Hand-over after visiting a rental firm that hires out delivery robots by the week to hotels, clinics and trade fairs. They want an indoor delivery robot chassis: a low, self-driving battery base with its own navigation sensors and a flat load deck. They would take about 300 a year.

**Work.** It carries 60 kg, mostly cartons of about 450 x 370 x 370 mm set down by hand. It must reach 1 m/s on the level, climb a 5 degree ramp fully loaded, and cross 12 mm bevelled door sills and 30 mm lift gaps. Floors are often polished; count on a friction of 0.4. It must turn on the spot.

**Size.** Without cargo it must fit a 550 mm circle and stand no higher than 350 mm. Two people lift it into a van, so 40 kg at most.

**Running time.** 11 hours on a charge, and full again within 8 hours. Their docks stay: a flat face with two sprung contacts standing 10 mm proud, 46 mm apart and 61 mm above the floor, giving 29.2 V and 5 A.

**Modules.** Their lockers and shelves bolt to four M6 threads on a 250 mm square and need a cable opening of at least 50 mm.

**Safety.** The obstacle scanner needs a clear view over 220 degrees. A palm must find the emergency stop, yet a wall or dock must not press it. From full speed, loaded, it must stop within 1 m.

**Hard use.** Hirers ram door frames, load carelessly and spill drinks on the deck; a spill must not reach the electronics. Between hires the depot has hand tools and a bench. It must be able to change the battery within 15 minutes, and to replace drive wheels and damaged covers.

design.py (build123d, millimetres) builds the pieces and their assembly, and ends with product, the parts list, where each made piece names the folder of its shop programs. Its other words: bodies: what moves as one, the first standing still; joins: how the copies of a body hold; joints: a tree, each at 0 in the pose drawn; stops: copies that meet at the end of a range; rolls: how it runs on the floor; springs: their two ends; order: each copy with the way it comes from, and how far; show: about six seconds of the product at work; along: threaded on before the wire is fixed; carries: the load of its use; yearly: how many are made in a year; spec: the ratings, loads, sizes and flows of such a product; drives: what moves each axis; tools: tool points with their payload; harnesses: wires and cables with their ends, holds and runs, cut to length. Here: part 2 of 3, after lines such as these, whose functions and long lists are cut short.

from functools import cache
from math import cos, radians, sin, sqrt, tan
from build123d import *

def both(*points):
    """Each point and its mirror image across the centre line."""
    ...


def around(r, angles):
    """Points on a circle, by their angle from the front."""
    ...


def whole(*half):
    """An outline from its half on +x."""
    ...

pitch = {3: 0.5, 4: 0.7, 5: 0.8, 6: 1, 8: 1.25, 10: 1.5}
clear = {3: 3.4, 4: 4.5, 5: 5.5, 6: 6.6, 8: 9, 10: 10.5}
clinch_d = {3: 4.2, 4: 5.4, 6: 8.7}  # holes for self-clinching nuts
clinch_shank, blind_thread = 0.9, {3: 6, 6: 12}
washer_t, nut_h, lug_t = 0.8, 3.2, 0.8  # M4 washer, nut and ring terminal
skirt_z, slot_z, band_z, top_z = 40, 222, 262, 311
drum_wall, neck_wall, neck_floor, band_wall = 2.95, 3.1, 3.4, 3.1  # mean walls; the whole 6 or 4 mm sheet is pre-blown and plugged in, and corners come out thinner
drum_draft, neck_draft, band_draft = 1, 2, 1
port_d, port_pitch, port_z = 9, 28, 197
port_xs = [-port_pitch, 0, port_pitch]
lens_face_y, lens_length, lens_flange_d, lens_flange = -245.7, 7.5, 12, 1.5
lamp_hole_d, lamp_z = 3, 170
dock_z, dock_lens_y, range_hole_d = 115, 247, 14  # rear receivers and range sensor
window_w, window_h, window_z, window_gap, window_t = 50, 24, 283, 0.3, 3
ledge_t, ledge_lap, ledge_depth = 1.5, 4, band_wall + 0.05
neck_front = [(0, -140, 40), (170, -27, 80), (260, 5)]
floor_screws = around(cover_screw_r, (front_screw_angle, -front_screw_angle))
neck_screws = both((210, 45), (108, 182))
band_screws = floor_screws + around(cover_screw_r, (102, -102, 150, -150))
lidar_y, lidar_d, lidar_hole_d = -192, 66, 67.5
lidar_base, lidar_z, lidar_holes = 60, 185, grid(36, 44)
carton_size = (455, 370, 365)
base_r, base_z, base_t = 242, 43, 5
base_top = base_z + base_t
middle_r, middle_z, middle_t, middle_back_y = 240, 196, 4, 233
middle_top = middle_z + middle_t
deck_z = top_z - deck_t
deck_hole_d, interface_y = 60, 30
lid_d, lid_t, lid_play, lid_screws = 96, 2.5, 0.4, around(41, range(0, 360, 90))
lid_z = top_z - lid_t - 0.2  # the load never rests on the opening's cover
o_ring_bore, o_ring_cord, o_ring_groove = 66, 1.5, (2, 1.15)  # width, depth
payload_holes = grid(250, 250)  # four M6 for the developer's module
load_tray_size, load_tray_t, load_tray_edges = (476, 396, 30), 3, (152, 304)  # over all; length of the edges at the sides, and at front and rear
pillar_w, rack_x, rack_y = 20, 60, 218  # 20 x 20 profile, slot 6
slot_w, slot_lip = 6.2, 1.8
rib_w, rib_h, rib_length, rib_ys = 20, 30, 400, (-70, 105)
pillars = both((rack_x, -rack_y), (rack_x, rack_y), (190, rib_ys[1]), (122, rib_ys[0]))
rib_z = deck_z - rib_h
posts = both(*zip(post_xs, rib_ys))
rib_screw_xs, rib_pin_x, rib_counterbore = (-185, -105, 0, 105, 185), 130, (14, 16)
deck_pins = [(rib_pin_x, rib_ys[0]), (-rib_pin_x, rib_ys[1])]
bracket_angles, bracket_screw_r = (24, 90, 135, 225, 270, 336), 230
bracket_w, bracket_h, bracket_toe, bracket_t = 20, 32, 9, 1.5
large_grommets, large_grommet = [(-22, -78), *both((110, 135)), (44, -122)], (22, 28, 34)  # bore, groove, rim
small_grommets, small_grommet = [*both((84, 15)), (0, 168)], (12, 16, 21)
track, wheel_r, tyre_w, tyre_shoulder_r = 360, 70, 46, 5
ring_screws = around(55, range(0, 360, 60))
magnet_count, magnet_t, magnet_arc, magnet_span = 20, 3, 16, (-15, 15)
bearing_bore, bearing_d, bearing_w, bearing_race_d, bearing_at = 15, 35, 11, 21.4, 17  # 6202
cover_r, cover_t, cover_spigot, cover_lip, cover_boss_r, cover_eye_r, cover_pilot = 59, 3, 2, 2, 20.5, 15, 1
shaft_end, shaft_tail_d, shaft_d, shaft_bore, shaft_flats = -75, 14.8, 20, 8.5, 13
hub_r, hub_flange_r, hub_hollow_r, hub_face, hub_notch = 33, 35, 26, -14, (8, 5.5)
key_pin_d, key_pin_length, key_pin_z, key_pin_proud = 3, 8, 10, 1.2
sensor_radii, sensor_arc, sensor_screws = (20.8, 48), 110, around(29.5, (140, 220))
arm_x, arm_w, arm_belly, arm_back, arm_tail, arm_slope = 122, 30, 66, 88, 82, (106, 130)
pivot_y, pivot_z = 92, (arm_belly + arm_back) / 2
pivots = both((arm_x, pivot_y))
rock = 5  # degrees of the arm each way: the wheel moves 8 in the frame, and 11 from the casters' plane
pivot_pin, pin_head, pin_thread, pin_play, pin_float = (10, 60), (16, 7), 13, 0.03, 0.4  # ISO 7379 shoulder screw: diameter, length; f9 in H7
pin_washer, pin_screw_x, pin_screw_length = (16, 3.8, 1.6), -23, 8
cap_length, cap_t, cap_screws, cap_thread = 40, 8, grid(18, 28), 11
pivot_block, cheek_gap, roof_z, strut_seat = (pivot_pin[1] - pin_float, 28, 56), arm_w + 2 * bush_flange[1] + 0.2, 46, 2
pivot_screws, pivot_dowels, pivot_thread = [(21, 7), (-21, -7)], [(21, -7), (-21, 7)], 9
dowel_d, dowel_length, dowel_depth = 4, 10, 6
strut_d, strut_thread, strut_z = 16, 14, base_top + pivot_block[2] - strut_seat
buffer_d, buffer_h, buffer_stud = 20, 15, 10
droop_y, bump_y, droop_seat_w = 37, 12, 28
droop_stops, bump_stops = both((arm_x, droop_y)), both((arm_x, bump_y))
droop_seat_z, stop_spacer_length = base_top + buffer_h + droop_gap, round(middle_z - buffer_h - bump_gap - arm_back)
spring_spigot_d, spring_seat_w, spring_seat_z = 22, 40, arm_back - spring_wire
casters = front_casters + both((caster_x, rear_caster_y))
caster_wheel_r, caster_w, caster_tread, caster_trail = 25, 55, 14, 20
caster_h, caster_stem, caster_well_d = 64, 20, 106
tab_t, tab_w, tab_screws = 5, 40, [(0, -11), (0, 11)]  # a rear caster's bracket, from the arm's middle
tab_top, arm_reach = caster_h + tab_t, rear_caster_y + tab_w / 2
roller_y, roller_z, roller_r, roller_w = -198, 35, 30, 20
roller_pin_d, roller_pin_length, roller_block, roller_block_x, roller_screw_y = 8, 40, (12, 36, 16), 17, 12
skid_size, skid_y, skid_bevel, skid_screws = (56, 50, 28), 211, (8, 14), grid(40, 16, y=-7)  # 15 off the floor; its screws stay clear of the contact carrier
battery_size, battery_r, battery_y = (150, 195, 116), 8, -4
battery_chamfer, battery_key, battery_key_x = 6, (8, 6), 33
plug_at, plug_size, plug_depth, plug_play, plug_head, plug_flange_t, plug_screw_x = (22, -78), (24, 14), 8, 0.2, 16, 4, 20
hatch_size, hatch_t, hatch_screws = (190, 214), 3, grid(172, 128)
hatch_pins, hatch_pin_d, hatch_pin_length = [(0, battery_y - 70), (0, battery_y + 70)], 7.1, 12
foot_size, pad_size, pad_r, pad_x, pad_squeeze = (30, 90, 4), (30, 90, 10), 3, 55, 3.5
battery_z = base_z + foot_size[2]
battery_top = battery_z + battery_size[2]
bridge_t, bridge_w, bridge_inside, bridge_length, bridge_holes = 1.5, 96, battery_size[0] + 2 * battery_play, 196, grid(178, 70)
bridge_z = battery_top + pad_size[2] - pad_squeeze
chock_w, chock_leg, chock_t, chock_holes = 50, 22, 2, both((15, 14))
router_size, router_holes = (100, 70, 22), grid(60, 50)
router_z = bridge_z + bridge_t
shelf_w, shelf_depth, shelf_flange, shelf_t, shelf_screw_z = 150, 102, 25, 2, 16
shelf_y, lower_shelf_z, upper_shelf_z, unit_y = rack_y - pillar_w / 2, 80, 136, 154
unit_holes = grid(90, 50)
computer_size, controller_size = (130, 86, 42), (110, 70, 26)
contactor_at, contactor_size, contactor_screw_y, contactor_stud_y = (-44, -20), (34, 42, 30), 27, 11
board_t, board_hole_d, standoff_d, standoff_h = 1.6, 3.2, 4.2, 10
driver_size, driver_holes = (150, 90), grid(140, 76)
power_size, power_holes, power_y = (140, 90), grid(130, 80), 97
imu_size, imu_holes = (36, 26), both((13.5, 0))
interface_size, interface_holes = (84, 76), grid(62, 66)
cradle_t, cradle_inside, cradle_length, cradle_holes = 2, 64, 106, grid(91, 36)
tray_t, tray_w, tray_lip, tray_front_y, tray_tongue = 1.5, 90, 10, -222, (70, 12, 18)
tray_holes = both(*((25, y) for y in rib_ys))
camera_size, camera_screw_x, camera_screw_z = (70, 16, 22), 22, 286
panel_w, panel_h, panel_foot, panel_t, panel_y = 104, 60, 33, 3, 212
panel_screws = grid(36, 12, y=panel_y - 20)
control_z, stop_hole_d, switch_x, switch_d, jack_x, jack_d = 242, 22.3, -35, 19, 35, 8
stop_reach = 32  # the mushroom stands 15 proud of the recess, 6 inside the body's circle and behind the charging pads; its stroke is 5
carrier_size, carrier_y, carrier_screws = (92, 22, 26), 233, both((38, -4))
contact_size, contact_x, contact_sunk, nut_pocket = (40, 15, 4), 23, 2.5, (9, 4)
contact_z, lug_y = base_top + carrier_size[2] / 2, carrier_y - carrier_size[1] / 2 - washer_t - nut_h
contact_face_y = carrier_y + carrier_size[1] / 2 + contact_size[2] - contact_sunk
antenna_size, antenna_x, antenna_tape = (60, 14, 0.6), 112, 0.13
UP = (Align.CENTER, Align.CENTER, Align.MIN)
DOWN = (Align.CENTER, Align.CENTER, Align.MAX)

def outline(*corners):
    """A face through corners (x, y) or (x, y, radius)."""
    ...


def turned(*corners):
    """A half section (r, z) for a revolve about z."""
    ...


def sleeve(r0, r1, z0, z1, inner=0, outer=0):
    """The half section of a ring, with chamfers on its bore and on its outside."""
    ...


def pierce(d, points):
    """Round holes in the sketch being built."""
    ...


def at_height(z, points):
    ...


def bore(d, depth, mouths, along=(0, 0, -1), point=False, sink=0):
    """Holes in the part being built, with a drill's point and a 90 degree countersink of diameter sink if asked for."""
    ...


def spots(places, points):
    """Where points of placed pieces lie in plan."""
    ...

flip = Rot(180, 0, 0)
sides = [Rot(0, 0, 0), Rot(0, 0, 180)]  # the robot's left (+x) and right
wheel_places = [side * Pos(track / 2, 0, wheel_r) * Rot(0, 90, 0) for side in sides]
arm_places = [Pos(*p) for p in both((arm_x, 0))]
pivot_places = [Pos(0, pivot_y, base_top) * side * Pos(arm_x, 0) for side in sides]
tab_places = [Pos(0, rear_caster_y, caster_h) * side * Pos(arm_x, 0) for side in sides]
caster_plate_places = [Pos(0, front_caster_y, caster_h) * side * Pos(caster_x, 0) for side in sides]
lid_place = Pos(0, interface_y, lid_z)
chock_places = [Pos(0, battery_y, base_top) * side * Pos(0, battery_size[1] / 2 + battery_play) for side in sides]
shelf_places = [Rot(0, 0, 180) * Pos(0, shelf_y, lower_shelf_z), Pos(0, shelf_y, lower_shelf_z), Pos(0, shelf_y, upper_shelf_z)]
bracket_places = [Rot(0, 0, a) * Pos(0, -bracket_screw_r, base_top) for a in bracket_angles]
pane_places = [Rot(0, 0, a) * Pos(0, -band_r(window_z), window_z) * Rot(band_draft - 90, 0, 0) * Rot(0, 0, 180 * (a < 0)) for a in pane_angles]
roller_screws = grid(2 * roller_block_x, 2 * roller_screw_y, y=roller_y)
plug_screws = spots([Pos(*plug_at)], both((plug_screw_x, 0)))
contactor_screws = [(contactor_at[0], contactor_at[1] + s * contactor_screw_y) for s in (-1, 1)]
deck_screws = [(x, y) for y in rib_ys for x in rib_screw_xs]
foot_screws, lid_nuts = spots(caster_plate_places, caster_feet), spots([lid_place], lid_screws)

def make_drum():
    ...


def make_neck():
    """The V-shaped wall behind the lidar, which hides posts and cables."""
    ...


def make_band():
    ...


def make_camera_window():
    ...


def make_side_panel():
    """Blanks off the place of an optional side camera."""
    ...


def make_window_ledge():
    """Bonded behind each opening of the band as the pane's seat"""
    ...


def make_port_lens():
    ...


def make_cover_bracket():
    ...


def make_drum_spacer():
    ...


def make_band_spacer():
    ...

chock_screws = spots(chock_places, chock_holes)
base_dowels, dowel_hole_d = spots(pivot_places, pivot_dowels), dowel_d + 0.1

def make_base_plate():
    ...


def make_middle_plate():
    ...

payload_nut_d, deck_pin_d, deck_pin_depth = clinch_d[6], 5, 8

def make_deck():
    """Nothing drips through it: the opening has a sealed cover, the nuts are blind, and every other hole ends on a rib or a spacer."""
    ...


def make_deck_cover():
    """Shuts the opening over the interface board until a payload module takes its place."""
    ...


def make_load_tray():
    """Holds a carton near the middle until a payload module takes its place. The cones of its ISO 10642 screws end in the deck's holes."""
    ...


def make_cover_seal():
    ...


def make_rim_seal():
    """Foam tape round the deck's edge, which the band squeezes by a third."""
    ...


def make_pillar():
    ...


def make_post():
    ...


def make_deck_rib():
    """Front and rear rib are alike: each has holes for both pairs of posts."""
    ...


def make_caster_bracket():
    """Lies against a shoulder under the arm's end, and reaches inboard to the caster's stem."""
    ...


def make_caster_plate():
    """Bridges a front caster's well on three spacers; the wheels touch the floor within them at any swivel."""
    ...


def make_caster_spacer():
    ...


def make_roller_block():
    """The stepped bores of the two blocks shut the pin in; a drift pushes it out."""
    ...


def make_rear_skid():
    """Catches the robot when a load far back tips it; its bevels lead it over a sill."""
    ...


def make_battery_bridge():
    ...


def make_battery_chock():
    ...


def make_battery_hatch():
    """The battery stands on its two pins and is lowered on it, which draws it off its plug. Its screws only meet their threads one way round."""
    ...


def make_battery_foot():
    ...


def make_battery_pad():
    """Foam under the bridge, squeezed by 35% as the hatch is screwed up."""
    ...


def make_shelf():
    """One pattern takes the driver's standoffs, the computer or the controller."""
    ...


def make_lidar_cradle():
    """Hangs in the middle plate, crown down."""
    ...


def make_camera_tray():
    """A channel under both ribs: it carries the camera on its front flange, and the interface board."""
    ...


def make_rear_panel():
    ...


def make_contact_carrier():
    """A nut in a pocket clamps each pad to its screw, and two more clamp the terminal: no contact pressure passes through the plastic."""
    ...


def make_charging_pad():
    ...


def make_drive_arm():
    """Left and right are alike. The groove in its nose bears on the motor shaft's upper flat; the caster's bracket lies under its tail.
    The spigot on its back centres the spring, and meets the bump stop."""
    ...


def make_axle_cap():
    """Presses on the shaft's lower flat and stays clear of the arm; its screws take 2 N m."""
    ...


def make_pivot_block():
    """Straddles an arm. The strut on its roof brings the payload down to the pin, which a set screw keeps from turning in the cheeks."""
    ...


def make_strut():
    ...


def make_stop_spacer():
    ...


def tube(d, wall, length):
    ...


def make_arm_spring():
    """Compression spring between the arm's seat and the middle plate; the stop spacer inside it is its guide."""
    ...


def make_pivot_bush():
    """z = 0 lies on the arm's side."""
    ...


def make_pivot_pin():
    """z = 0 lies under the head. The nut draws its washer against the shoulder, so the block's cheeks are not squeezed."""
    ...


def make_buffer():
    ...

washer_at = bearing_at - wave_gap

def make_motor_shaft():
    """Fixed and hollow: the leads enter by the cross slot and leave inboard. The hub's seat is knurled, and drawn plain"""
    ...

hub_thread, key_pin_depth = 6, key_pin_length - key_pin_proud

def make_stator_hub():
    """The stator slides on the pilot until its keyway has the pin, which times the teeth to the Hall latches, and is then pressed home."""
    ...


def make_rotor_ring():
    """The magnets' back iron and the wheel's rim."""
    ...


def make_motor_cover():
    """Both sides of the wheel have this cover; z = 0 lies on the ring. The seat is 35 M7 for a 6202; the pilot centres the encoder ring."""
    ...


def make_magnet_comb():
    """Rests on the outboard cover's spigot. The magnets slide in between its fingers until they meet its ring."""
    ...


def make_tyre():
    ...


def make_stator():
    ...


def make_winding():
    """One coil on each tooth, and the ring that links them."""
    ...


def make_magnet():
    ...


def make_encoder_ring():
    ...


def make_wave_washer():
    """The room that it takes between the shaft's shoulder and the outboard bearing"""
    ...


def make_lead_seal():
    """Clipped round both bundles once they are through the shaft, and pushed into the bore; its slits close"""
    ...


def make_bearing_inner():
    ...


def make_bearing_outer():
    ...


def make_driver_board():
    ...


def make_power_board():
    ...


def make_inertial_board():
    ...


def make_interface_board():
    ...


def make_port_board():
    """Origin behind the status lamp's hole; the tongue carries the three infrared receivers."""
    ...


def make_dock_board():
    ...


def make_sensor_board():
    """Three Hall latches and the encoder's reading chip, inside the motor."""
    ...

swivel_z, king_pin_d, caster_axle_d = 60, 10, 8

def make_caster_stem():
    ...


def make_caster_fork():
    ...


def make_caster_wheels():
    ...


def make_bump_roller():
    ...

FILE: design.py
def make_lidar():
    foot, r = slot_z - lidar_z, lidar_d / 2
    with BuildPart() as lidar:
        with BuildSketch():
            RectangleRounded(lidar_base, lidar_base, 8)
        extrude(amount=foot - 6)
        revolve(turned((0, foot - 6), (r - 1.5, foot - 6), (r - 1.5, foot + 3, 0.5), (r - 7, foot + 3), (r - 7, foot + 6), (r - 3, foot + 6.5), (r - 1, foot + 11), (r, foot + 18),
                       (r, band_z - 3 - lidar_z, 3), (0, band_z - 3 - lidar_z)))
        with Locations(*at_height(foot + 3, around(r - 4.5, (75, -75, 180)))):  # the screws of its collar
            Cylinder(2.25, 2.5, align=UP)
        bore(3, 6, at_height(0, lidar_holes), (0, 0, 1))
    return lidar.part


def make_depth_camera():
    """Origin in the middle of its back; projector and two lenses look along -y."""
    width, depth, height = camera_size
    with BuildPart() as camera:
        with BuildSketch(Plane.XZ):
            RectangleRounded(width, height, 4)
        extrude(amount=depth)
        with BuildSketch(Plane.XZ.offset(depth)), GridLocations(14, 0, 3, 1):
            Circle(4.5)
        extrude(amount=4)
        bore(3, 6, both((camera_screw_x, 0, camera_screw_z - window_z)), (0, -1, 0))
    return camera.part


def make_battery():
    """The rib on its back passes a notch of the bay, so it only enters one way round."""
    width, length, height = battery_size
    with BuildPart() as battery:
        with BuildSketch():
            RectangleRounded(width, length, battery_r)
        extrude(amount=height)
        chamfer(battery.faces().sort_by(Axis.Z)[-1].edges(), battery_chamfer)
        with Locations((battery_key_x, (length + battery_key[1]) / 2)):
            Box(*battery_key, height - 2 * battery_chamfer, align=UP)
        with BuildSketch(Plane.XY.offset(height)), Locations((plug_at[0], plug_at[1] - battery_y)):
            RectangleRounded(plug_size[0] + 2 * plug_play, plug_size[1] + 2 * plug_play, 3)
        extrude(amount=-plug_depth - 1, mode=Mode.SUBTRACT)
        bore(hatch_pin_d + 0.4, 7, [(x, y - battery_y, 0) for x, y in hatch_pins], (0, 0, 1), sink=hatch_pin_d + 3)
    return battery.part


def make_battery_plug():
    """Hangs through the middle plate, and floats in its flange; its tapered nose finds the socket as the battery rises."""
    with BuildPart() as plug:
        with BuildSketch(Plane.XY.offset(plug_head)):
            RectangleRounded(*plug_size, 3)
        extrude(amount=battery_top - plug_depth - middle_top - plug_head)
        chamfer(plug.faces().sort_by(Axis.Z)[0].edges(), 2)
        with BuildSketch():
            SlotCenterToCenter(2 * plug_screw_x, 10)
            pierce(clear[4], both((plug_screw_x, 0)))
        extrude(amount=plug_flange_t)
    return plug.part


socket_rim = 1
socket_sizes = {"RJ45": (16, 14), "USB-A": (15, 8), "USB-C": (10, 5), "SMA": (7, 7), "pluggable 3.81 2": (10, 9), "JST XH 7": (21, 7), "JST GH 4": (9, 5), "JST GH 6": (11, 5)}
# name: plug, the side that it is on, place along that side, height
computer_sockets = {"power": ("pluggable 3.81 2", (1, 0), 18, 22), "network": ("RJ45", (1, 0), -28, 18),
                    "camera": ("USB-A", (-1, 0), -19, 14), "controller": ("USB-A", (-1, 0), 22, 14)}
controller_sockets = {"power": ("JST XH 7", (1, 0), -15, 13), "computer": ("USB-C", (-1, 0), 22, 16),
                      "inertial": ("JST GH 4", (-1, 0), -4, 16), "dock": ("JST GH 6", (1, 0), 22, 16)}
router_sockets = {"lidar": ("RJ45", (0, -1), 0, 11), "computer": ("RJ45", (0, 1), 8, 11), "deck": ("RJ45", (0, 1), -34, 11), "power": ("pluggable 3.81 2", (0, 1), 36, 13),
                  "left": ("SMA", (1, 0), small_grommets[0][1], 10), "right": ("SMA", (-1, 0), small_grommets[0][1], 10)}


def socket_mouth(size, socket):
    _, (ox, oy), along, z = socket
    return (ox * (size[0] / 2 + socket_rim) if ox else along, oy * (size[1] / 2 + socket_rim) if oy else along, z)


def cased_unit(size, holes, sockets, fins=0):
    with BuildPart() as unit:
        with BuildSketch():
            RectangleRounded(*size[:2], 4)
        extrude(amount=size[2])
        if fins:
            with Locations((0, 0, size[2])), GridLocations(7, 0, fins, 1):
                Box(4, size[1], 8, align=DOWN, mode=Mode.SUBTRACT)
        for socket in sockets.values():
            with Locations(Plane(socket_mouth(size, socket), x_dir=(0, 0, 1), z_dir=(*socket[1], 0))):
                Box(*reversed(socket_sizes[socket[0]]), socket_rim, align=DOWN)
        bore(3, 6, at_height(0, holes), (0, 0, 1))
    return unit.part


def make_computer():
    return cased_unit(computer_size, unit_holes, computer_sockets, fins=17)


def make_motion_controller():
    return cased_unit(controller_size, unit_holes, controller_sockets)


def make_router():
    return cased_unit(router_size, router_holes, router_sockets)


contactor_ear_t = 4


def make_contactor():
    with BuildPart() as contactor:
        with BuildSketch():
            SlotCenterToCenter(2 * contactor_screw_y, 12, rotation=90)
            pierce(clear[4], [(0, side * contactor_screw_y) for side in (1, -1)])
        extrude(amount=contactor_ear_t)
        with BuildSketch():
            RectangleRounded(*contactor_size[:2], 6)
        extrude(amount=contactor_size[2])
        with Locations((0, 0, contactor_size[2])):
            Box(contactor_size[0] - 6, 2, 8, align=UP)
            with GridLocations(0, 2 * contactor_stud_y, 1, 2):
                Cylinder(2, 7, align=UP)
    return contactor.part


def make_stop_button():
    """22 mm latching mushroom button; z = 0 is the panel's face."""
    with BuildPart() as button:
        revolve(turned((0, -34), (10, -34), (10, -12), (11, -12), (11, 0), (14, 0), (14, stop_reach - 20, 1), (9, stop_reach - 20),
                       (9, stop_reach - 12), (15, stop_reach - 12), (15, stop_reach, 5), (0, stop_reach)))
    return button.part


def make_power_switch():
    with BuildPart() as switch:
        revolve(turned((0, -32), (8.5, -32), (8.5, -12), (switch_d / 2, -12), (switch_d / 2, 0), (11, 0), (10, 2), (7.5, 2), (7.5, 3), (0, 3)))
    return switch.part


def make_charge_socket():
    with BuildPart() as socket:
        revolve(turned((0, -13), (3.25, -13), (3.25, -8), (jack_d / 2, -8), (jack_d / 2, 0), (5, 0), (5, 2), (2.8, 2), (2.8, -7), (0, -7)))
    return socket.part


def make_antenna():
    with BuildPart() as antenna:
        Box(*antenna_size, align=UP)
    return antenna.part


def make_grommet(bore_d, groove_d, rim_d):
    """Push-in type, with a tapered lip."""
    with BuildPart() as grommet:
        revolve(turned((bore_d / 2, -3, 1.5), (groove_d / 2 - 0.3, -3), (groove_d / 2 + 0.8, 0), (groove_d / 2, 0), (groove_d / 2, middle_t), (rim_d / 2, middle_t),
                       (rim_d / 2, middle_t + 2, 1.5), (bore_d / 2, middle_t + 2, 1.5)))
    return grommet.part


mount_h = 4.5


def make_tie_mount():
    """Self-adhesive; the bundle lies along x, the tie passes under the bridge."""
    with BuildPart() as mount:
        Box(15, 15, 1.2, align=UP)
        Box(9, 5, mount_h, align=UP)
        with Locations((0, 0, 1.2)):
            Box(5, 5, 1.8, align=UP, mode=Mode.SUBTRACT)
    return mount.part


def make_carton():
    length, width, height = carton_size
    with BuildPart() as carton:
        Box(length, width, height, align=UP)
        with Locations((0, 0, 3)):
            Box(length - 6, width - 6, height - 6, align=UP, mode=Mode.SUBTRACT)
        with Locations((0, 0, height)):  # the tape over the flaps
            Box(length, 60, 0.4, align=UP)
        for z, run in ((0, 40), (height - 85, 85.4)):
            with Locations(*both((length / 2 + 0.2, 0, z))):
                Box(0.4, 60, run, align=UP)
    return carton.part


# ---------------------------------------------------------------- standard parts

@cache
def make_screw(standard, m, length):
    """ISO 4762 cap, ISO 7380 button or ISO 10642 countersunk head."""
    r = m / 2
    if standard == 4762:
        rim, top = {3: 5.5, 4: 7, 5: 8.5, 6: 10, 8: 13}[m] / 2, m
        head = [(r, 0), (rim, 0), (rim, 0.9 * m), (0.9 * rim, m)]
    elif standard == 7380:
        rim, top = {3: 5.7, 4: 7.6, 5: 9.5, 6: 10.5}[m] / 2, 0.55 * m
        head = [(r, 0), (rim, 0), (rim, 0.15 * top), (0.9 * rim, 0.4 * top), (0.45 * rim, top)]
    else:
        top, head = 0, [(r, -0.62 * m), (1.12 * m, 0)]
    with BuildPart() as screw:
        revolve(turned((0, -length), (r - 0.4, -length), (r, 0.4 - length), *head, (0, top)))
        with BuildSketch(Plane.XY.offset(top)):
            RegularPolygon((0.4 if standard == 4762 else 0.31) * m, 6, major_radius=False)
        extrude(amount=-0.4 * m, mode=Mode.SUBTRACT)
    return screw.part


def make_set_screw(m, length):
    with BuildPart() as screw:
        revolve(turned((0, -length), (0.38 * m, -length), (m / 2, 0.12 * m - length), (m / 2, 0), (0, 0)))
        with BuildSketch():
            RegularPolygon(m / 4, 6, major_radius=False)
        extrude(amount=-0.6 * m, mode=Mode.SUBTRACT)
    return screw.part


def make_nut(m, flats, height):
    with BuildPart() as nut:
        with BuildSketch():
            RegularPolygon(flats / 2, 6, major_radius=False)
            Circle(m / 2, mode=Mode.SUBTRACT)
        extrude(amount=height)
    return nut.part


def make_lock_nut(m, flats, hexagon, height):
    with BuildPart() as nut:
        add(make_nut(m, flats, hexagon))
        revolve(turned((m / 2, hexagon), (0.47 * flats, hexagon), (0.4 * flats, height), (m / 2, height)))
    return nut.part


def make_washer():
    return tube(9, 2.35, washer_t)


def make_clinch_nut(m, shank_d, body_d, height):
    with BuildPart() as nut:
        revolve(turned((m / 2, -clinch_shank), (shank_d / 2, -clinch_shank), (shank_d / 2, 0), (body_d / 2, 0), (body_d / 2, height), (m / 2, height)))
    return nut.part


def make_blind_nut(m, body_d):
    with BuildPart() as nut:
        add(make_clinch_nut(m, clinch_d[m], body_d, blind_thread[m]))
        with Locations((0, 0, blind_thread[m])):
            Cylinder(body_d / 2, 2, align=UP)
    return nut.part


slot_nut_span = (-0.6, -5.2)


def make_slot_nut(m):
    """For a 6 mm slot that runs along y; z = 0 is the profile's face."""
    nose, back = slot_nut_span
    with BuildPart() as nut:
        extrude(Plane.XZ * outline(*whole((3.2, back), (5, -3.3), (5, -slot_lip), (2.9, -slot_lip), (2.9, nose))), 5, both=True)
        bore(m, -back, [(0, 0, 0)])
    return nut.part


def make_standoff(m, d, length):
    return tube(d, (d - m) / 2, length)


def make_pin(d, length):
    with BuildPart() as pin:
        revolve(sleeve(0, d / 2, 0, length, outer=d / 10))
    return pin.part


# ---------------------------------------------------------------- places

facing_front, facing_rear, facing_left = Rot(90, 0, 0), Rot(-90, 0, 0), Rot(0, 90, 0)
pivot_axes = [place * Pos(0, 0, pivot_z - base_top) * facing_left for place in pivot_places]
pin_ends = [axis * Pos(0, 0, pivot_pin[1] - pivot_block[0] / 2) for axis in pivot_axes]
pin_screw_places = [place * Pos(pin_screw_x, (pivot_pin[0] - pin_play) / 2 + pin_screw_length, pivot_z - base_top) * facing_rear for place in pivot_places]
cover_places = [wheel * turn * Pos(0, 0, tyre_w / 2) for wheel in wheel_places for turn in (flip, Pos())]
bearing_places = [wheel * turn * Pos(0, 0, bearing_at) for wheel in wheel_places for turn in (flip, Pos())]
sensor_places = [wheel * Pos(0, 0, hub_face) * Rot(0, 180, 0) for wheel in wheel_places]
shelf_fixings = [shelf * Pos(x, 0, shelf_screw_z) * facing_front for shelf in shelf_places for x in (rack_x, -rack_x)]
port_place = Pos(0, -rack_y - pillar_w / 2, lamp_z) * facing_front
dock_place = sides[1] * Pos(0, -rack_y - pillar_w / 2, dock_z) * facing_front
driver_place = Pos(0, -unit_y, lower_shelf_z + standoff_h)
power_place = Pos(0, power_y, middle_z + standoff_h)
imu_place = Pos(0, 0, middle_z + standoff_h)
interface_place = Pos(0, interface_y, rib_z - tray_t + standoff_h)
board_fixings = [place * Pos(*p) for place, holes in ((driver_place, driver_holes), (power_place, power_holes), (imu_place, imu_holes),
                                                      (interface_place, interface_holes)) for p in holes]
computer_place, controller_place, router_place = Pos(0, unit_y, lower_shelf_z + shelf_t), Pos(0, unit_y, upper_shelf_z + shelf_t), Pos(0, 0, router_z)
stop_place, switch_place, jack_place = (Pos(x, panel_y, control_z) * facing_rear for x in (0, switch_x, jack_x))
contact_places = [Pos(x, contact_face_y, contact_z) * facing_rear for x in (contact_x, -contact_x)]
lens_places = [Pos(x, lens_face_y, port_z) * facing_front for x in port_xs] + [Pos(*p) * facing_rear for p in both((port_pitch, dock_lens_y, dock_z))]
wall_run = Vector(*neck_front[1][:2]) - Vector(*neck_front[0][:2])
wall_angle = wall_run.get_angle(Vector(1, 0))
antenna_places = [Pos(side * antenna_x, neck_front[0][1] + antenna_x * tan(radians(wall_angle)), band_z) * Rot(0, 0, side * wall_angle)
                  * Rot(neck_draft - 90, 0, 0) * Pos(0, (band_z - slot_z) / 2 - 2, neck_wall + antenna_tape) for side in (1, -1)]
along_y = Rot(0, 0, 90)
bridge_mounts = [Pos(side * (bridge_inside / 2 + bridge_t), -38, z) * Rot(0, side * 90, 0) * along_y for side in (1, -1) for z in (122, 146)]
plate_mounts = [Pos(x, y, middle_top) * along_y for x, y in ((28, -20), (47, -42), (60, 5), (-104, 60), (-84, 80), (41, 28), (14, -122), (-78, 40))]
hanging_mounts = [Pos(x, y, middle_z) * flip * Rot(0, 0, turn) for x, y, turn in ((58, 108, 45), (62, 84, 10))]
shelf_mounts = [Pos(0, shelf_y, upper_shelf_z + 15) * facing_rear * along_y]
band_mounts = [Pos(-84, -160, band_z + band_wall) * along_y]
mounts = bridge_mounts + plate_mounts + hanging_mounts + shelf_mounts + band_mounts

if __name__ == "__main__":
    def placed(piece, places):
        return [place * piece for place in places]

    def above(z, points):
        return [Pos(x, y, z) for x, y in points]

    def below(z, points):
        return [Pos(x, y, z) * flip for x, y in points]

    assembly = Compound(children=[
        Pos(0, 0, base_z) * make_base_plate(),  # Base plate-1
        *placed(make_pillar(), above(base_top, pillars)),  # Pillar
        *placed(make_screw(7380, 6, 16), below(base_z, pillars) + above(middle_top, pillars)),  # Pillar screw
        Pos(0, 0, middle_z) * make_middle_plate(),  # Middle plate-1
        *placed(make_post(), above(middle_top, posts)),  # Post
        *placed(make_screw(4762, 8, 16), below(middle_z, posts)),  # Post screw
        *placed(make_deck_rib(), [Pos(0, y, rib_z) * side for y, side in zip(rib_ys, sides)]),  # Deck rib
        *placed(make_screw(4762, 8, 25), above(deck_z - rib_counterbore[1], posts)),  # Rib screw
        *placed(make_pin(deck_pin_d, 12), above(deck_z - deck_pin_depth, deck_pins)),  # Deck pin
        Pos(0, 0, deck_z) * make_deck(),  # Deck-1
        *placed(make_screw(10642, 5, 16), above(top_z, deck_screws)),  # Deck screw
        *placed(make_blind_nut(6, 11), below(deck_z, payload_holes)),  # Payload nut
        *placed(make_blind_nut(3, 6.3), below(deck_z, lid_nuts)),  # Cover nut
        lid_place * Pos(0, 0, -o_ring_groove[1] / 2) * make_cover_seal(),  # Cover seal-1
        lid_place * make_deck_cover(),  # Deck cover-1
        *placed(make_screw(10642, 3, 8), above(lid_z + lid_t, lid_nuts)),  # Cover screw
        Pos(0, 0, top_z) * make_load_tray(),  # Load tray-1
        *placed(make_screw(10642, 6, 16), above(top_z + load_tray_t, payload_holes)),  # Load tray screw
        Pos(0, 0, deck_z) * make_rim_seal(),  # Rim seal-1

        *placed(make_caster_plate(), caster_plate_places),  # Caster plate
        *placed(make_caster_spacer(), above(base_top, foot_screws)),  # Caster spacer
        *placed(make_screw(7380, 5, 30), below(base_z, foot_screws)),  # Caster screw
        *placed(make_caster_bracket(), tab_places),  # Caster bracket
        *placed(make_screw(7380, 6, 16), below(caster_h, spots(tab_places, tab_screws))),  # Bracket screw
        *placed(make_caster_stem(), above(0, casters)),  # Caster stem
        *placed(make_caster_fork(), above(0, casters)),  # Caster fork
        *placed(make_caster_wheels(), [Pos(x, y + caster_trail, caster_wheel_r) * Rot(0, 90, 0) for x, y in casters]),  # Caster wheels
        *placed(make_lock_nut(10, 16, 8.4, 11.4), above(tab_top, casters)),  # Caster nut
        *placed(make_roller_block(), [Pos(0, roller_y, base_z) * side * Pos(roller_block_x, 0) for side in sides]),  # Roller block
        Pos(0, roller_y, roller_z) * Rot(0, 90, 0) * Pos(0, 0, -roller_pin_length / 2) * make_pin(roller_pin_d, roller_pin_length),  # Roller pin-1
        Pos(0, roller_y, roller_z) * Rot(0, 90, 0) * make_bump_roller(),  # Bump roller-1
        *placed(make_screw(7380, 4, 12), above(base_top, roller_screws)),  # Roller screw
        Pos(0, skid_y, base_z) * make_rear_skid(),  # Rear skid-1
        *placed(make_screw(7380, 4, 12), above(base_top, spots([Pos(0, skid_y)], skid_screws))),  # Skid screw

        *placed(make_drive_arm(), arm_places),  # Drive arm
        *placed(make_pivot_block(), pivot_places),  # Pivot block
        *placed(make_pivot_bush(), [axis * turn * Pos(0, 0, arm_w / 2) for axis in pivot_axes for turn in (Pos(), flip)]),  # Pivot bush
        *placed(make_pivot_pin(), [axis * flip * Pos(0, 0, pivot_block[0] / 2) for axis in pivot_axes]),  # Pivot pin
        *placed(tube(*pin_washer), pin_ends),  # Pivot washer
        *placed(make_lock_nut(8, 13, 6.8, 9.2), [end * Pos(0, 0, pin_washer[2]) for end in pin_ends]),  # Pivot nut
        *placed(make_set_screw(5, pin_screw_length), pin_screw_places),  # Pivot set screw
        *placed(make_pin(dowel_d + 0.01, dowel_length), below(base_top + dowel_depth, base_dowels)),  # Pivot dowel
        *placed(make_screw(7380, 5, 12), below(base_z, spots(pivot_places, pivot_screws))),  # Pivot screw
        *placed(make_strut(), above(strut_z, pivots)),  # Strut
        *placed(make_screw(7380, 6, 20), below(base_top + roof_z, pivots)),  # Roof screw
        *placed(make_screw(7380, 6, 16), above(middle_top, pivots + bump_stops)),  # Strut screw
        *placed(make_buffer(), above(base_top, droop_stops)),  # Droop stop
        *placed(make_stop_spacer(), below(middle_z, bump_stops)),  # Stop spacer
        *placed(make_buffer(), below(middle_z - stop_spacer_length, bump_stops)),  # Bump stop
        *placed(make_arm_spring(), above(spring_seat_z, bump_stops)),  # Arm spring
        *placed(make_axle_cap(), [place * Pos(0, 0, wheel_r - shaft_flats / 2) for place in arm_places]),  # Axle cap
        *placed(make_screw(4762, 5, 20), below(wheel_r - shaft_flats / 2 - cap_t, spots(arm_places, cap_screws))),  # Cap screw

        *placed(make_motor_shaft(), wheel_places),  # Motor shaft
        *placed(make_stator_hub(), wheel_places),  # Stator hub
        *placed(make_pin(key_pin_d + 0.01, key_pin_length), [wheel * Pos(hub_r - key_pin_depth, 0, key_pin_z) * facing_left for wheel in wheel_places]),  # Key pin
        *placed(make_wave_washer(), [wheel * Pos(0, 0, washer_at) for wheel in wheel_places]),  # Wave washer
        *placed(make_lead_seal(), [wheel * Pos(0, 0, shaft_end) for wheel in wheel_places]),  # Lead seal
        *placed(make_stator(), wheel_places),  # Stator
        *placed(make_winding(), wheel_places),  # Winding
        *placed(make_sensor_board(), sensor_places),  # Sensor board
        *placed(make_screw(7380, 3, 6), [board * p for board in sensor_places for p in above(board_t, sensor_screws)]),  # Sensor screw
        *placed(make_bearing_inner(), bearing_places),  # Bearing inner
        *placed(make_bearing_outer(), bearing_places),  # Bearing outer
        *placed(make_rotor_ring(), wheel_places),  # Rotor ring
        *placed(make_magnet_comb(), wheel_places),  # Magnet comb
        *placed(make_magnet(), [wheel * Rot(0, 0, 360 * i / magnet_count) for wheel in wheel_places for i in range(magnet_count)]),  # Magnet
        *placed(make_tyre(), wheel_places),  # Tyre
        *placed(make_motor_cover(), cover_places),  # Motor cover
        *placed(make_encoder_ring(), [wheel * Pos(0, 0, cover_spigot - tyre_w / 2) for wheel in wheel_places]),  # Encoder ring
        *placed(make_screw(7380, 3, 8), [cover * p for cover in cover_places for p in above(cover_t, ring_screws)]),  # Motor screw

        Pos(0, battery_y, battery_z) * make_battery(),  # Battery-1
        Pos(0, 0, base_z - hatch_t) * make_battery_hatch(),  # Battery hatch-1
        *placed(make_standoff(4, hatch_pin_d, hatch_pin_length), above(base_z - hatch_t, hatch_pins)),  # Hatch pin
        Pos(*plug_at, middle_top) * make_battery_plug(),  # Battery plug-1
        *placed(make_screw(7380, 4, 8), above(middle_top + plug_flange_t, plug_screws)),  # Plug screw
        *placed(make_screw(7380, 5, 8), below(base_z - hatch_t, hatch_screws)),  # Hatch screw
        *placed(make_battery_foot(), above(base_z, both((pad_x, 0)))),  # Battery foot
        *placed(make_battery_pad(), above(bridge_z - pad_size[2], both((pad_x, 0)))),  # Battery pad
        *placed(make_battery_chock(), chock_places),  # Battery chock
        *placed(make_screw(7380, 4, 6), above(base_top + chock_t, chock_screws)),  # Chock screw
        Pos(0, 0, base_top) * make_battery_bridge(),  # Battery bridge-1
        *placed(make_screw(7380, 4, 6), above(base_top + bridge_t, bridge_holes)),  # Bridge screw
        router_place * make_router(),  # Router-1
        *placed(make_screw(7380, 3, 6), below(bridge_z, router_holes)),  # Router screw
        *placed(make_shelf(), shelf_places),  # Shelf
        *placed(make_slot_nut(4), shelf_fixings),  # Shelf nut
        *placed(make_washer(), [place * Pos(0, 0, shelf_t) for place in shelf_fixings]),  # Shelf washer
        *placed(make_screw(7380, 4, 8), [place * Pos(0, 0, shelf_t + washer_t) for place in shelf_fixings]),  # Shelf screw
        computer_place * make_computer(),  # Computer-1
        controller_place * make_motion_controller(),  # Motion controller-1
        *placed(make_screw(7380, 3, 6), [unit * p for unit in (computer_place, controller_place) for p in below(-shelf_t, unit_holes)]),  # Unit screw
        driver_place * make_driver_board(),  # Driver board-1
        power_place * make_power_board(),  # Power board-1
        imu_place * make_inertial_board(),  # Inertial board-1
        interface_place * make_interface_board(),  # Interface board-1
        *placed(make_standoff(3, standoff_d, standoff_h), [place * Pos(0, 0, -standoff_h) for place in board_fixings]),  # Standoff
        *placed(make_screw(7380, 3, 6), [place * Pos(0, 0, board_t) for place in board_fixings]),  # Board screw
        port_place * make_port_board(),  # Port board-1
        dock_place * make_dock_board(),  # Dock board-1
        *placed(make_slot_nut(3), [board * p for board in (port_place, dock_place) for p in above(0, both((rack_x, 0)))]),  # Port nut
        *placed(make_screw(7380, 3, 6), [board * p for board in (port_place, dock_place) for p in above(board_t, both((rack_x, 0)))]),  # Port screw

        Pos(*contactor_at, middle_top) * make_contactor(),  # Contactor-1
        *placed(make_screw(7380, 4, 8), above(middle_top + contactor_ear_t, contactor_screws)),  # Contactor screw
        Pos(0, lidar_y, middle_top + cradle_t) * flip * make_lidar_cradle(),  # Lidar cradle-1
        *placed(make_screw(7380, 4, 6), above(middle_top + cradle_t, spots([Pos(0, lidar_y)], cradle_holes))),  # Cradle screw
        Pos(0, lidar_y, lidar_z) * make_lidar(),  # Lidar-1
        *placed(make_screw(7380, 3, 6), below(lidar_z - cradle_t, spots([Pos(0, lidar_y)], lidar_holes))),  # Lidar screw
        Pos(0, 0, rib_z) * make_camera_tray(),  # Camera tray-1
        *placed(make_screw(7380, 4, 8), below(rib_z - tray_t, tray_holes)),  # Tray screw
        Pos(0, tray_front_y, window_z) * make_depth_camera(),  # Depth camera-1
        *placed(make_screw(7380, 3, 6), [Pos(*p) * facing_rear for p in both((camera_screw_x, tray_front_y + tray_t, camera_screw_z))]),  # Camera screw
        Pos(0, 0, middle_top) * make_rear_panel(),  # Rear panel-1
        *placed(make_screw(7380, 4, 8), above(middle_top + panel_t, panel_screws)),  # Panel screw
        stop_place * make_stop_button(),  # Stop button-1
        stop_place * Pos(0, 0, -panel_t) * flip * make_nut(22, 27, 5),  # Stop button nut-1
        switch_place * make_power_switch(),  # Power switch-1
        switch_place * Pos(0, 0, -panel_t) * flip * make_nut(switch_d, 22, 3),  # Power switch nut-1
        jack_place * make_charge_socket(),  # Charge socket-1
        jack_place * Pos(0, 0, -panel_t) * flip * make_nut(jack_d, 13, 4),  # Charge socket nut-1
        Pos(0, carrier_y, base_top) * make_contact_carrier(),  # Contact carrier-1
        *placed(make_screw(7380, 4, 16), below(base_z, spots([Pos(0, carrier_y)], carrier_screws))),  # Carrier screw
        *placed(make_charging_pad(), [place * Pos(0, 0, -contact_size[2]) for place in contact_places]),  # Charging pad
        *placed(make_screw(10642, 4, 35), contact_places),  # Pad screw
        *placed(make_nut(4, 7, nut_h), [Pos(*p) * facing_front for y in (contact_face_y - contact_size[2], lug_y + nut_h) for p in both((contact_x, y, contact_z))]),  # Pad nut
        *placed(make_washer(), [Pos(*p) * facing_rear for p in both((contact_x, lug_y + nut_h, contact_z))]),  # Pad washer
        *placed(make_lock_nut(4, 7, nut_h, 5), [Pos(*p) * facing_front for p in both((contact_x, lug_y - lug_t, contact_z))]),  # Terminal nut
        *placed(make_grommet(*large_grommet), above(middle_z, large_grommets)),  # Large grommet
        *placed(make_grommet(*small_grommet), above(middle_z, small_grommets)),  # Small grommet
        *placed(make_antenna(), antenna_places),  # Antenna
        *placed(make_tie_mount(), mounts),  # Tie mount

        Pos() * make_drum(),  # Drum-1
        *placed(make_port_lens(), lens_places),  # Port lens
        *placed(make_cover_bracket(), bracket_places),  # Cover bracket
        *placed(make_clinch_nut(4, clinch_d[4], 7.9, 2), [place * Pos(0, 0, bracket_t) for place in bracket_places]),  # Bracket nut
        *placed(make_screw(7380, 4, 10), below(base_z, around(bracket_screw_r, bracket_angles))),  # Skirt screw
        *placed(make_drum_spacer(), above(middle_top, floor_screws + neck_screws)),  # Drum spacer
        *placed(make_screw(7380, 4, 12), below(middle_z, floor_screws + neck_screws)),  # Spacer screw
        *placed(make_screw(7380, 4, 12), above(slot_z, floor_screws) + above(slot_z + neck_floor, neck_screws)),  # Floor screw
        Pos() * make_neck(),  # Neck-1
        Pos() * make_band(),  # Band-1
        pane_places[0] * make_camera_window(),  # Camera window-1
        *placed(make_side_panel(), pane_places[1:]),  # Side panel
        *placed(make_window_ledge(), [place * Pos(0, 0, ledge_depth) for place in pane_places]),  # Window ledge
        *placed(make_band_spacer(), above(band_z + band_wall, band_screws)),  # Band spacer
        *placed(make_screw(4762, 4, 10), below(band_z, band_screws)),  # Band screw
        *placed(make_screw(10642, 4, 12), above(top_z, band_screws)),  # Rim screw
        Pos(0, 0, top_z + load_tray_t) * make_carton(),  # Carton-1
    ])


# ---------------------------------------------------------------- product

def each(name, first, last=None):
    """Copies 1 to first of a piece, or first to last."""
    return [f"{name}-{i}" for i in (range(first, last + 1) if last else range(1, first + 1))]


def thread(m, start, end, male=False, fine=None):
    return {"male": male, "d": m, "pitch": fine or pitch[m], "from": list(start), "to": list(end)}


def threads(m, points, z0, z1):
    return [thread(m, (x, y, z0), (x, y, z1)) for x, y in points]


def unit(name, finish, material, grams, **more):
    return {"bought": name, "finish": finish, "material": material, "grams": grams, **more}


def put(copies, way=None, travel=40):
    step = {"put": [copies] if isinstance(copies, str) else copies}
    return {**step, "from": list(way), "travel": travel} if way else step


def group(name, *steps):
    return {"group": name, "steps": list(steps)}


def axis_of(place, sign=1):
    return [round(sign * v, 5) for v in place.z_axis.direction]


STEEL, THIN_STEEL, BAR, SHEET = "mild steel S235", "steel DC01", "aluminium 6061-T6", "aluminium 5052-H32"
WHITE, BLACK, DARK = "#f7f7f7 plastic", "black paint", "#15171c plastic"
made = {
    "Base plate": (STEEL, BLACK), "Pillar": ("aluminium 6063-T6", "aluminium"), "Middle plate": (BAR, "aluminium"),
    "Post": ("free-cutting steel 11SMnPb30", "zinc steel"), "Deck rib": (BAR, "aluminium"), "Deck": (BAR, "#f2f2f2 paint"),
    "Deck cover": (SHEET, "#f2f2f2 paint"), "Load tray": (SHEET, "aluminium"), "Caster plate": (STEEL, BLACK), "Caster spacer": (BAR, "aluminium"),
    "Caster bracket": (STEEL, BLACK), "Roller block": (BAR, "black anodised aluminium"), "Rear skid": ("acetal (POM)", "black plastic"),
    "Drive arm": (BAR, "aluminium"), "Pivot block": (BAR, "aluminium"),
    "Strut": (BAR, "aluminium"), "Stop spacer": (BAR, "aluminium"), "Axle cap": (BAR, "aluminium"), "Magnet comb": ("PA12", "white plastic"),
    "Motor shaft": ("steel C45", "blackened steel"), "Stator hub": (BAR, "aluminium"), "Rotor ring": (STEEL, "blackened steel"),
    "Tyre": ("rubber NR", "black rubber"), "Motor cover": (BAR, "black anodised aluminium"),
    "Battery hatch": (STEEL, BLACK), "Battery foot": ("rubber EPDM", "black rubber"), "Battery pad": ("foam", "black rubber"),
    "Battery chock": (THIN_STEEL, "zinc steel"), "Battery bridge": (THIN_STEEL, "zinc steel"),
    "Shelf": (SHEET, "aluminium"), "Lidar cradle": (SHEET, "aluminium"), "Camera tray": (THIN_STEEL, "zinc steel"), "Rear panel": (THIN_STEEL, "#f2f2f2 paint"),
    "Contact carrier": ("acetal (POM)", "black plastic"), "Charging pad": ("brass C260", "nickel"),
    "Drum": ("ABS", WHITE), "Neck": ("ABS", WHITE), "Band": ("ABS", WHITE), "Side panel": ("ABS", WHITE), "Window ledge": ("ABS", "black plastic"),
    "Camera window": ("acrylic", DARK), "Port lens": ("acrylic", DARK), "Cover bracket": (THIN_STEEL, "zinc steel"),
    "Drum spacer": (BAR, "aluminium"), "Band spacer": (BAR, "aluminium"),
    **{f"{name} board": ("FR4", "green plastic") for name in ("Driver", "Power", "Inertial", "Interface", "Port", "Sensor", "Dock")},
    "Arm spring": ("spring steel", "blackened steel"),
}
# All screws come with a thread-locking patch, which the standard names leave out
# The bearings are 6202-2RS, sealed on both sides
standard = {
    "ISO4762 M4x10": ["Band screw"], "ISO4762 M5x20": ["Cap screw"], "ISO4762 M8x16": ["Post screw"], "ISO4762 M8x25": ["Rib screw"],
    "ISO7380 M3x6": ["Sensor screw", "Router screw", "Unit screw", "Board screw", "Port screw", "Lidar screw", "Camera screw"], "ISO7380 M3x8": ["Motor screw"],
    "ISO7380 M4x6": ["Bridge screw", "Chock screw", "Cradle screw"], "ISO7380 M4x8": ["Shelf screw", "Contactor screw", "Tray screw", "Panel screw", "Plug screw"],
    "ISO7380 M4x10": ["Skirt screw"], "ISO7380 M4x12": ["Roller screw", "Skid screw", "Spacer screw", "Floor screw"], "ISO7380 M4x16": ["Carrier screw"],
    "ISO7380 M5x8": ["Hatch screw"], "ISO7380 M5x12": ["Pivot screw"], "ISO7380 M6x16": ["Pillar screw", "Strut screw", "Bracket screw"], "ISO7380 M6x20": ["Roof screw"],
    "ISO7380 M5x30": ["Caster screw"], "ISO7089 M4": ["Shelf washer", "Pad washer"], "ISO7089 M8": ["Pivot washer"],
    "ISO10511 M4": ["Terminal nut"], "ISO7040 M8": ["Pivot nut"], "ISO7040 M10": ["Caster nut"],
    "ISO10642 M3x8": ["Cover screw"], "ISO10642 M4x12": ["Rim screw"], "ISO10642 M4x35": ["Pad screw"], "ISO10642 M5x16": ["Deck screw"], "ISO10642 M6x16": ["Load tray screw"],
    "ISO4032 M4": ["Pad nut"], "ISO4035 M8x1": ["Charge socket nut"], "CLINCH M4": ["Bracket nut"], "ORING 66x1.5": ["Cover seal"],
    "STANDOFF M3x10": ["Standoff"], "STANDOFF M4x12": ["Hatch pin"],
    "ISO2338 3x8": ["Key pin"], "ISO2338 4x10": ["Pivot dowel"], "ISO4026 M5x8": ["Pivot set screw"],
    "ISO2338 5x12": ["Deck pin"], "ISO2338 8x40": ["Roller pin"], "BEARING 6202": ["Bearing inner", "Bearing outer"], "JACK 5.5x2.1": ["Charge socket"],
}
CASTER, STATOR = "twin-wheel swivel castor 50 mm with M10 stem, 40 kg", "wound brushless motor stator 97 x 22 with keyway, 18 slots, 38 turns of 0.75 in star, 24 V 150 W"
bought = {
    "Pivot bush": unit("PTFE-lined flanged bush 10 x 12 x 9, dry running", "bronze", "bronze", 4),
    "Pivot pin": unit("shoulder screw ISO 7379 10 f9 x 60, M8", "blackened steel", "steel", 52, threads=[thread(8, (0, 0, -pivot_pin[1]), (0, 0, -pivot_pin[1] - pin_thread), True)]),
    **{name: unit(f"blind self-clinching nut M{m}", "zinc steel", "steel", grams, threads=threads(m, [(0, 0)], -clinch_shank, blind_thread[m]))
       for name, m, grams in (("Payload nut", 6, 8), ("Cover nut", 3, 1.6))},
    "Rim seal": unit("self-adhesive closed-cell EPDM foam tape 4 x 3", "white rubber", "foam", 3),
    **{name: unit("rubber buffer 20 x 15, 70 Shore A, with M6 steel stud", "black rubber", "rubber", 10, threads=[thread(6, (0, 0, 0), (0, 0, -buffer_stud), True)])
       for name in ("Droop stop", "Bump stop")},
    "Caster stem": unit(CASTER, "zinc steel", "steel", 33, threads=[thread(10, (0, 0, caster_h), (0, 0, caster_h + caster_stem), True)]),
    "Caster fork": unit(CASTER, "black plastic", "PA6-GF30", 70),
    "Caster wheels": unit(CASTER, "black plastic", "polyurethane", 75),
    "Bump roller": unit("polyurethane wheel 60 x 20, plain nylon bore 8", "#3a3a3a plastic", "PA6", 60),
    "Stator": unit(STATOR, "steel", "electrical steel", 430),
    "Winding": unit(STATOR, "copper", "copper", 200),
    "Magnet": unit("NdFeB arc magnet 30 x 14 x 3, N38SH", "nickel", "NdFeB", 9.5),
    "Wave washer": unit("nested wave spring washer 15.3 x 20 x 0.3, 2 turns of 3 waves, free height 1.4, 120 N at 0.8", "blackened steel", "spring steel", 0.6),
    "Encoder ring": unit("magnetic encoder ring 84 x 72 x 3.5, 64 pole pairs", "#3b3027 plastic", "ferrite", 16),
    "Lead seal": unit("slit two-hole rubber gland insert 9.2 x 8", "black rubber", "rubber", 0.5),
    "Battery": unit("LiFePO4 battery pack 25.6 V 25 Ah with BMS protection and thermistor", "#22488c plastic", "ABS", 5500),
    "Battery plug": unit("blind-mate battery connector, 2 poles, 60 V 40 A, floating 1.5 mm, with AWG12 leads", "black plastic", "PBT", 25),
    "Router": unit("4G and Wi-Fi router 12 V 4 W", "dark grey paint", "steel", 220, threads=threads(3, router_holes, 0, 6)),
    "Computer": unit("fanless navigation computer 12 V 15 W", "black anodised aluminium", "aluminium", 650, threads=threads(3, unit_holes, 0, 6)),
    "Motion controller": unit("motion controller with CAN 5 V 2 W", "grey paint", "aluminium", 200, threads=threads(3, unit_holes, 0, 6)),
    "Contactor": unit("DC contactor 50 A, coil 24 V 2 W", "black plastic", "PBT", 130),
    "Lidar": unit("single-plane lidar 905 nm 25 m, 12 V 3 W", "#262626 plastic", "PC", 220, threads=threads(3, lidar_holes, 0, 6)),
    "Depth camera": unit("infrared 3D camera, USB 5 V 2 W", "black plastic", "aluminium", 55,
                         threads=[thread(3, (x, 0, z), (x, -6, z)) for x, z in both((camera_screw_x, camera_screw_z - window_z))]),
    "Stop button": unit("emergency stop button 22 mm, latching, normally closed, 30 V 3 A", "#c8201a plastic", "PA6", 40, threads=[thread(22, (0, 0, 0), (0, 0, -12), True, 1)]),
    "Stop button nut": unit("panel nut M22x1", "black plastic", "PA6", 2, threads=[thread(22, (0, 0, 0), (0, 0, 5), fine=1)]),
    "Power switch": unit("latching push switch 19 mm, 36 V 10 A", "stainless steel", "stainless steel", 25, threads=[thread(switch_d, (0, 0, 0), (0, 0, -12), True, 1)]),
    "Power switch nut": unit("panel nut M19x1", "nickel", "brass", 3, threads=[thread(switch_d, (0, 0, 0), (0, 0, 3), fine=1)]),
    "Shelf nut": unit("slot nut M4 for slot 6", "zinc steel", "steel", 2, threads=threads(4, [(0, 0)], *slot_nut_span)),
    "Port nut": unit("slot nut M3 for slot 6", "zinc steel", "steel", 2, threads=threads(3, [(0, 0)], *slot_nut_span)),
    "Large grommet": unit("rubber grommet 22 x 28 for 4 mm plate", "black rubber", "rubber", 4),
    "Small grommet": unit("rubber grommet 12 x 16 for 4 mm plate", "black rubber", "rubber", 2),
    "Antenna": unit("self-adhesive flexible antenna 60 x 14 with coax lead", "black plastic", "polyimide", 2),
    "Tie mount": unit("self-adhesive cable tie mount 15 x 15", "white plastic", "PA6", 0.5),
    "Carton": unit("corrugated carton 455 x 370 x 365", "#d9a55b paint", "card", 700, prop=True),
}
pieces = {
    **{name: {"folder": name.lower().replace(" ", "_"), "material": material, "finish": finish} for name, (material, finish) in made.items()},
    **{name: {"bought": size} for size, names in standard.items() for name in names},
    **bought,
}
for name in ("Band screw", "Pillar screw", "Pivot screw", "Skirt screw", "Cap screw"):
    pieces[name]["finish"] = "blackened steel"

TOP, BOTTOM, FRONT, REAR, LEFT, RIGHT = (0, 0, 1), (0, 0, -1), (0, -1, 0), (0, 1, 0), (1, 0, 0), (-1, 0, 0)
bodies, joints, joins, stops, springs, drives, wheel_units = {"frame": ["Base plate-1"]}, [], [], [], [], [], []


def hinge(name, on, moves, at, axis=LEFT, **more):
    return {"name": name, "type": "hinge", "on": on, "moves": moves, "at": list(at), "axis": list(axis), **more}


def fit_caster(k):
    return put([f"Caster stem-{k}", f"Caster fork-{k}", f"Caster wheels-{k}"], BOTTOM), put(f"Caster nut-{k}", TOP)


for n, (hand, s) in enumerate((("left", 1), ("right", -1)), 1):
    inboard, outboard, rear = (-s, 0, 0), (s, 0, 0), n + 2
    near, far = 2 * n - 1, 2 * n
    magnets = each("Magnet", magnet_count * (n - 1) + 1, magnet_count * n)
    axle, wheel, suspension = (f"{hand} {name}" for name in ("axle", "wheel", "suspension"))
    arm, block = f"Drive arm-{n}", f"Pivot block-{n}"
    bodies[axle] = [arm, *(f"{p}-{n}" for p in ("Axle cap", "Motor shaft", "Lead seal", "Stator hub", "Key pin", "Stator", "Winding", "Sensor board", "Wave washer")),
                    *each("Cap screw", 4 * n - 3, 4 * n), *each("Sensor screw", near, far), *each("Bearing inner", near, far), *each("Pivot bush", near, far),
                    f"Caster bracket-{n}", *each("Bracket screw", near, far), f"Caster stem-{rear}", f"Caster nut-{rear}"]
    bodies[wheel] = [f"Rotor ring-{n}", f"Tyre-{n}", f"Encoder ring-{n}", f"Magnet comb-{n}", *magnets, *each("Motor cover", near, far), *each("Bearing outer", near, far),
                     *each("Motor screw", 12 * n - 11, 12 * n)]
    joints += [hinge(suspension, "frame", axle, (s * arm_x, pivot_y, pivot_z), RIGHT, range=[-rock, rock]),  # 0 on a level floor, less in a dip, more on a hump
               hinge(wheel, axle, wheel, (s * track / 2, 0, wheel_r))]
    stops += [{"joint": suspension, "at": -rock, "between": [arm, f"Droop stop-{n}"]}, {"joint": suspension, "at": rock, "between": [arm, f"Bump stop-{n}"]}]
    springs += [{"copy": f"Arm spring-{n}", "from": ["frame", [s * arm_x, bump_y, middle_z]], "to": [axle, [s * arm_x, bump_y, spring_seat_z]]}]
    drives += [{"joint": wheel, "by": [f"Stator-{n}", f"Rotor ring-{n}"], "rated": 5, "peak": 9, "speed": 980, "brake": False}]  # direct, 1.2 m/s; when off, its shorted phases brake it
    # The covers' spigots are also wetted with flange sealant
    joins += [[f"Stator hub-{n}", f"Motor shaft-{n}", "press"], [f"Key pin-{n}", f"Stator hub-{n}", "press"], [f"Stator-{n}", f"Stator hub-{n}", "press"],
              [f"Tyre-{n}", f"Rotor ring-{n}", "overmould"], [f"Lead seal-{n}", f"Motor shaft-{n}", "press"], [f"Encoder ring-{n}", f"Motor cover-{near}", "glue"],
              *([piece, f"Rotor ring-{n}", "glue"] for piece in (f"Magnet comb-{n}", *magnets)), *([f"Bearing outer-{b}", f"Motor cover-{b}", "press"] for b in (near, far))]
    wheel_units += [
        group(f"{hand} encoder cover", put(f"Motor cover-{near}"), put([f"Bearing inner-{near}", f"Bearing outer-{near}"], outboard), put(f"Encoder ring-{n}", outboard)),
        group(f"{hand} outer cover", put(f"Motor cover-{far}"), put([f"Bearing inner-{far}", f"Bearing outer-{far}"], inboard)),
        # The tyre is cured on the ring in its mould, not slid on
        group(f"{hand} rotor", put(f"Rotor ring-{n}"), put(f"Tyre-{n}", outboard, 60), put(f"@{hand} outer cover", outboard), put(each("Motor screw", 12 * n - 5, 12 * n), outboard),
              put(f"Magnet comb-{n}", inboard, 50), put(magnets, inboard, 50)),
        group(f"{hand} sensors", put(f"Sensor board-{n}")),  # its leads are soldered on first
        # The leads are drawn through the open bore before the seal goes in. They get their plugs once the motor is shut, and it is run on the bench.
        group(f"{hand} motor", put(f"Motor shaft-{n}"), put(f"Stator hub-{n}", outboard, 50), put(f"Key pin-{n}", BOTTOM), put([f"Stator-{n}", f"Winding-{n}"], outboard, 50),
              put(f"@{hand} sensors", inboard, 70), put(each("Sensor screw", near, far), inboard, 70), put(f"Lead seal-{n}", inboard),
              put(f"@{hand} encoder cover", inboard, 70), put(f"Wave washer-{n}", outboard), put(f"@{hand} rotor", outboard, 60),
              put(each("Motor screw", 12 * n - 11, 12 * n - 6), inboard))]
    for k, body in ((n, "frame"), (rear, axle)):
        x, y = casters[k - 1]
        bodies[f"caster {k}"], bodies[f"caster wheel {k}"] = [f"Caster fork-{k}"], [f"Caster wheels-{k}"]
        joints += [hinge(f"swivel {k}", body, f"caster {k}", (x, y, swivel_z), TOP), hinge(f"caster wheel {k}", f"caster {k}", f"caster wheel {k}", (x, y + caster_trail, caster_wheel_r))]
    joins += [*([bush, arm, "press"] for bush in each("Pivot bush", near, far)), *([dowel, block, "press"] for dowel in each("Pivot dowel", near, far))]
    wheel_units += [
        group(f"{hand} front caster", put(f"Caster plate-{n}"), *fit_caster(n)),
        group(f"{hand} pivot", put(block), put(each("Pivot dowel", near, far), BOTTOM), put(f"Strut-{n}", TOP), put(f"Roof screw-{n}", BOTTOM, 80)),
        group(f"{hand} wheel unit", put(arm), put(f"Pivot bush-{near}", outboard), put(f"Pivot bush-{far}", inboard), put(f"@{hand} pivot", TOP, 100),
              put(f"Pivot pin-{n}", inboard, 80), put(f"Pivot washer-{n}", outboard), put(f"Pivot nut-{n}", outboard), put(f"Pivot set screw-{n}", (0, s, 0)),
              put(f"Caster bracket-{n}", BOTTOM), put(each("Bracket screw", near, far), BOTTOM), *fit_caster(rear),
              put(f"@{hand} motor", BOTTOM, 130), put(f"Axle cap-{n}", BOTTOM, 80), put(each("Cap screw", 4 * n - 3, 4 * n), BOTTOM, 80))]

bodies["roller"] = ["Bump roller-1"]
joints += [hinge("bump roller", "frame", "roller", (0, roller_y, roller_z))]

panes = ["Camera window-1", *each("Side panel", 2)]
joins += [
    *(["Roller pin-1", block, "press"] for block in each("Roller block", 2)),
    *([pin, rib, "press"] for pin, rib in zip(each("Deck pin", 2), each("Deck rib", 2))),
    # Nuts, standoffs and the hatch's pins are self-clinching: the sheet flows into a groove of their shanks
    *([pin, "Battery hatch-1", "press"] for pin in each("Hatch pin", 2)),
    *([nut, "Deck-1", "press"] for nut in each("Payload nut", 4) + each("Cover nut", 4)),
    *([nut, bracket, "press"] for nut, bracket in zip(each("Bracket nut", 6), each("Cover bracket", 6))),
    *([standoff, sheet, "press"] for standoff, sheet in zip(each("Standoff", 14), 4 * ["Shelf-1"] + 6 * ["Middle plate-1"] + 4 * ["Camera tray-1"])),
    # Rim seal, feet, pads, antennas and tie mounts stick by their own adhesive backs
    ["Rim seal-1", "Deck-1", "glue"],
    *([foot, "Battery hatch-1", "glue"] for foot in each("Battery foot", 2)),
    *([pad, "Battery bridge-1", "glue"] for pad in each("Battery pad", 2)),
    *([piece, "Drum-1", "glue"] for piece in each("Cover bracket", 6) + each("Port lens", 5)),
    *([ledge, "Band-1", "glue"] for ledge in each("Window ledge", 3)),
    *([pane, ledge, "glue"] for pane, ledge in zip(panes, each("Window ledge", 3))),
    *([antenna, "Neck-1", "glue"] for antenna in each("Antenna", 2)),
    *([mount, host, "glue"] for mount, host in zip(each("Tie mount", 16), 4 * ["Battery bridge-1"] + 10 * ["Middle plate-1"] + ["Shelf-3", "Band-1"])),
    ["Carton-1", "Load tray-1", "rests"],
]

order = [
    *wheel_units,
    put("Base plate-1"),
    group("roller", put("Roller block-1"), put("Roller pin-1", RIGHT), put("Bump roller-1", RIGHT), put("Roller block-2", RIGHT)),
    put("@roller", BOTTOM), put(each("Roller screw", 4), TOP),
    put("Rear skid-1", BOTTOM), put(each("Skid screw", 4), TOP),
    *(group(f"pad {n}", put(f"Charging pad-{n}"), put(f"Pad screw-{n}", REAR), put(f"Pad nut-{n}", FRONT)) for n in (1, 2)),
    group("contacts", put("Contact carrier-1"), put("@pad 1", REAR), put("@pad 2", REAR), put(each("Pad washer", 2), FRONT), put(each("Pad nut", 3, 4), FRONT)),
    put("@contacts", TOP), put(each("Carrier screw", 2), BOTTOM),
    put(each("Caster spacer", 6), TOP), put("@left front caster", TOP, 100), put("@right front caster", TOP, 100), put(each("Caster screw", 6), BOTTOM),
    put(each("Droop stop", 2), TOP), put("@left wheel unit", TOP, 100), put("@right wheel unit", TOP, 100), put(each("Pivot screw", 4), BOTTOM),
    put(each("Battery chock", 2), TOP), put(each("Chock screw", 4), TOP),
    group("bridge", put("Battery bridge-1"), put("Router-1", TOP), put(each("Router screw", 4), BOTTOM, 130), put(each("Battery pad", 2), BOTTOM, 130),
          put(each("Tie mount", 2), LEFT), put(each("Tie mount", 3, 4), RIGHT)),
    put("@bridge", TOP, 160), put(each("Bridge screw", 4), TOP, 160),
    group("driver shelf", put("Shelf-1"), put(each("Standoff", 4), BOTTOM)),
    group("front rack", put(each("Pillar", 2)), put(each("Shelf nut", 2), BOTTOM, 60), put("@driver shelf", REAR), put(each("Shelf washer", 2), REAR, 110),
          put(each("Shelf screw", 2), REAR, 110),
          put("Driver board-1", TOP, 110), put(each("Board screw", 4), TOP, 110),
          put(each("Port nut", 2), TOP), put("Port board-1", FRONT), put(each("Port screw", 2), FRONT)),
    group("rear rack", put(each("Pillar", 3, 4)), put(each("Shelf nut", 5, 6), TOP, 60), put("Shelf-3", FRONT), put(each("Shelf washer", 5, 6), FRONT, 110),
          put(each("Shelf screw", 5, 6), FRONT, 110),
          put("Motion controller-1", TOP, 60), put(each("Unit screw", 5, 8), BOTTOM),
          put(each("Shelf nut", 3, 4), BOTTOM, 60), put("Shelf-2", FRONT, 110), put(each("Shelf washer", 3, 4), FRONT, 110),
          put(each("Shelf screw", 3, 4), FRONT, 110),
          put("Computer-1", FRONT, 110), put(each("Unit screw", 4), BOTTOM), put("Tie mount-15", REAR),
          put(each("Port nut", 3, 4), TOP, 100), put("Dock board-1", REAR), put(each("Port screw", 3, 4), REAR)),
    put("@front rack", TOP, 160), put(each("Pillar screw", 2), BOTTOM), put("@rear rack", TOP, 160), put(each("Pillar screw", 3, 4), BOTTOM),
    put(each("Pillar", 5, 8), TOP, 160), put(each("Pillar screw", 5, 8), BOTTOM),
    group("lidar", put("Lidar cradle-1"), put("Lidar-1", TOP), put(each("Lidar screw", 4), BOTTOM)),
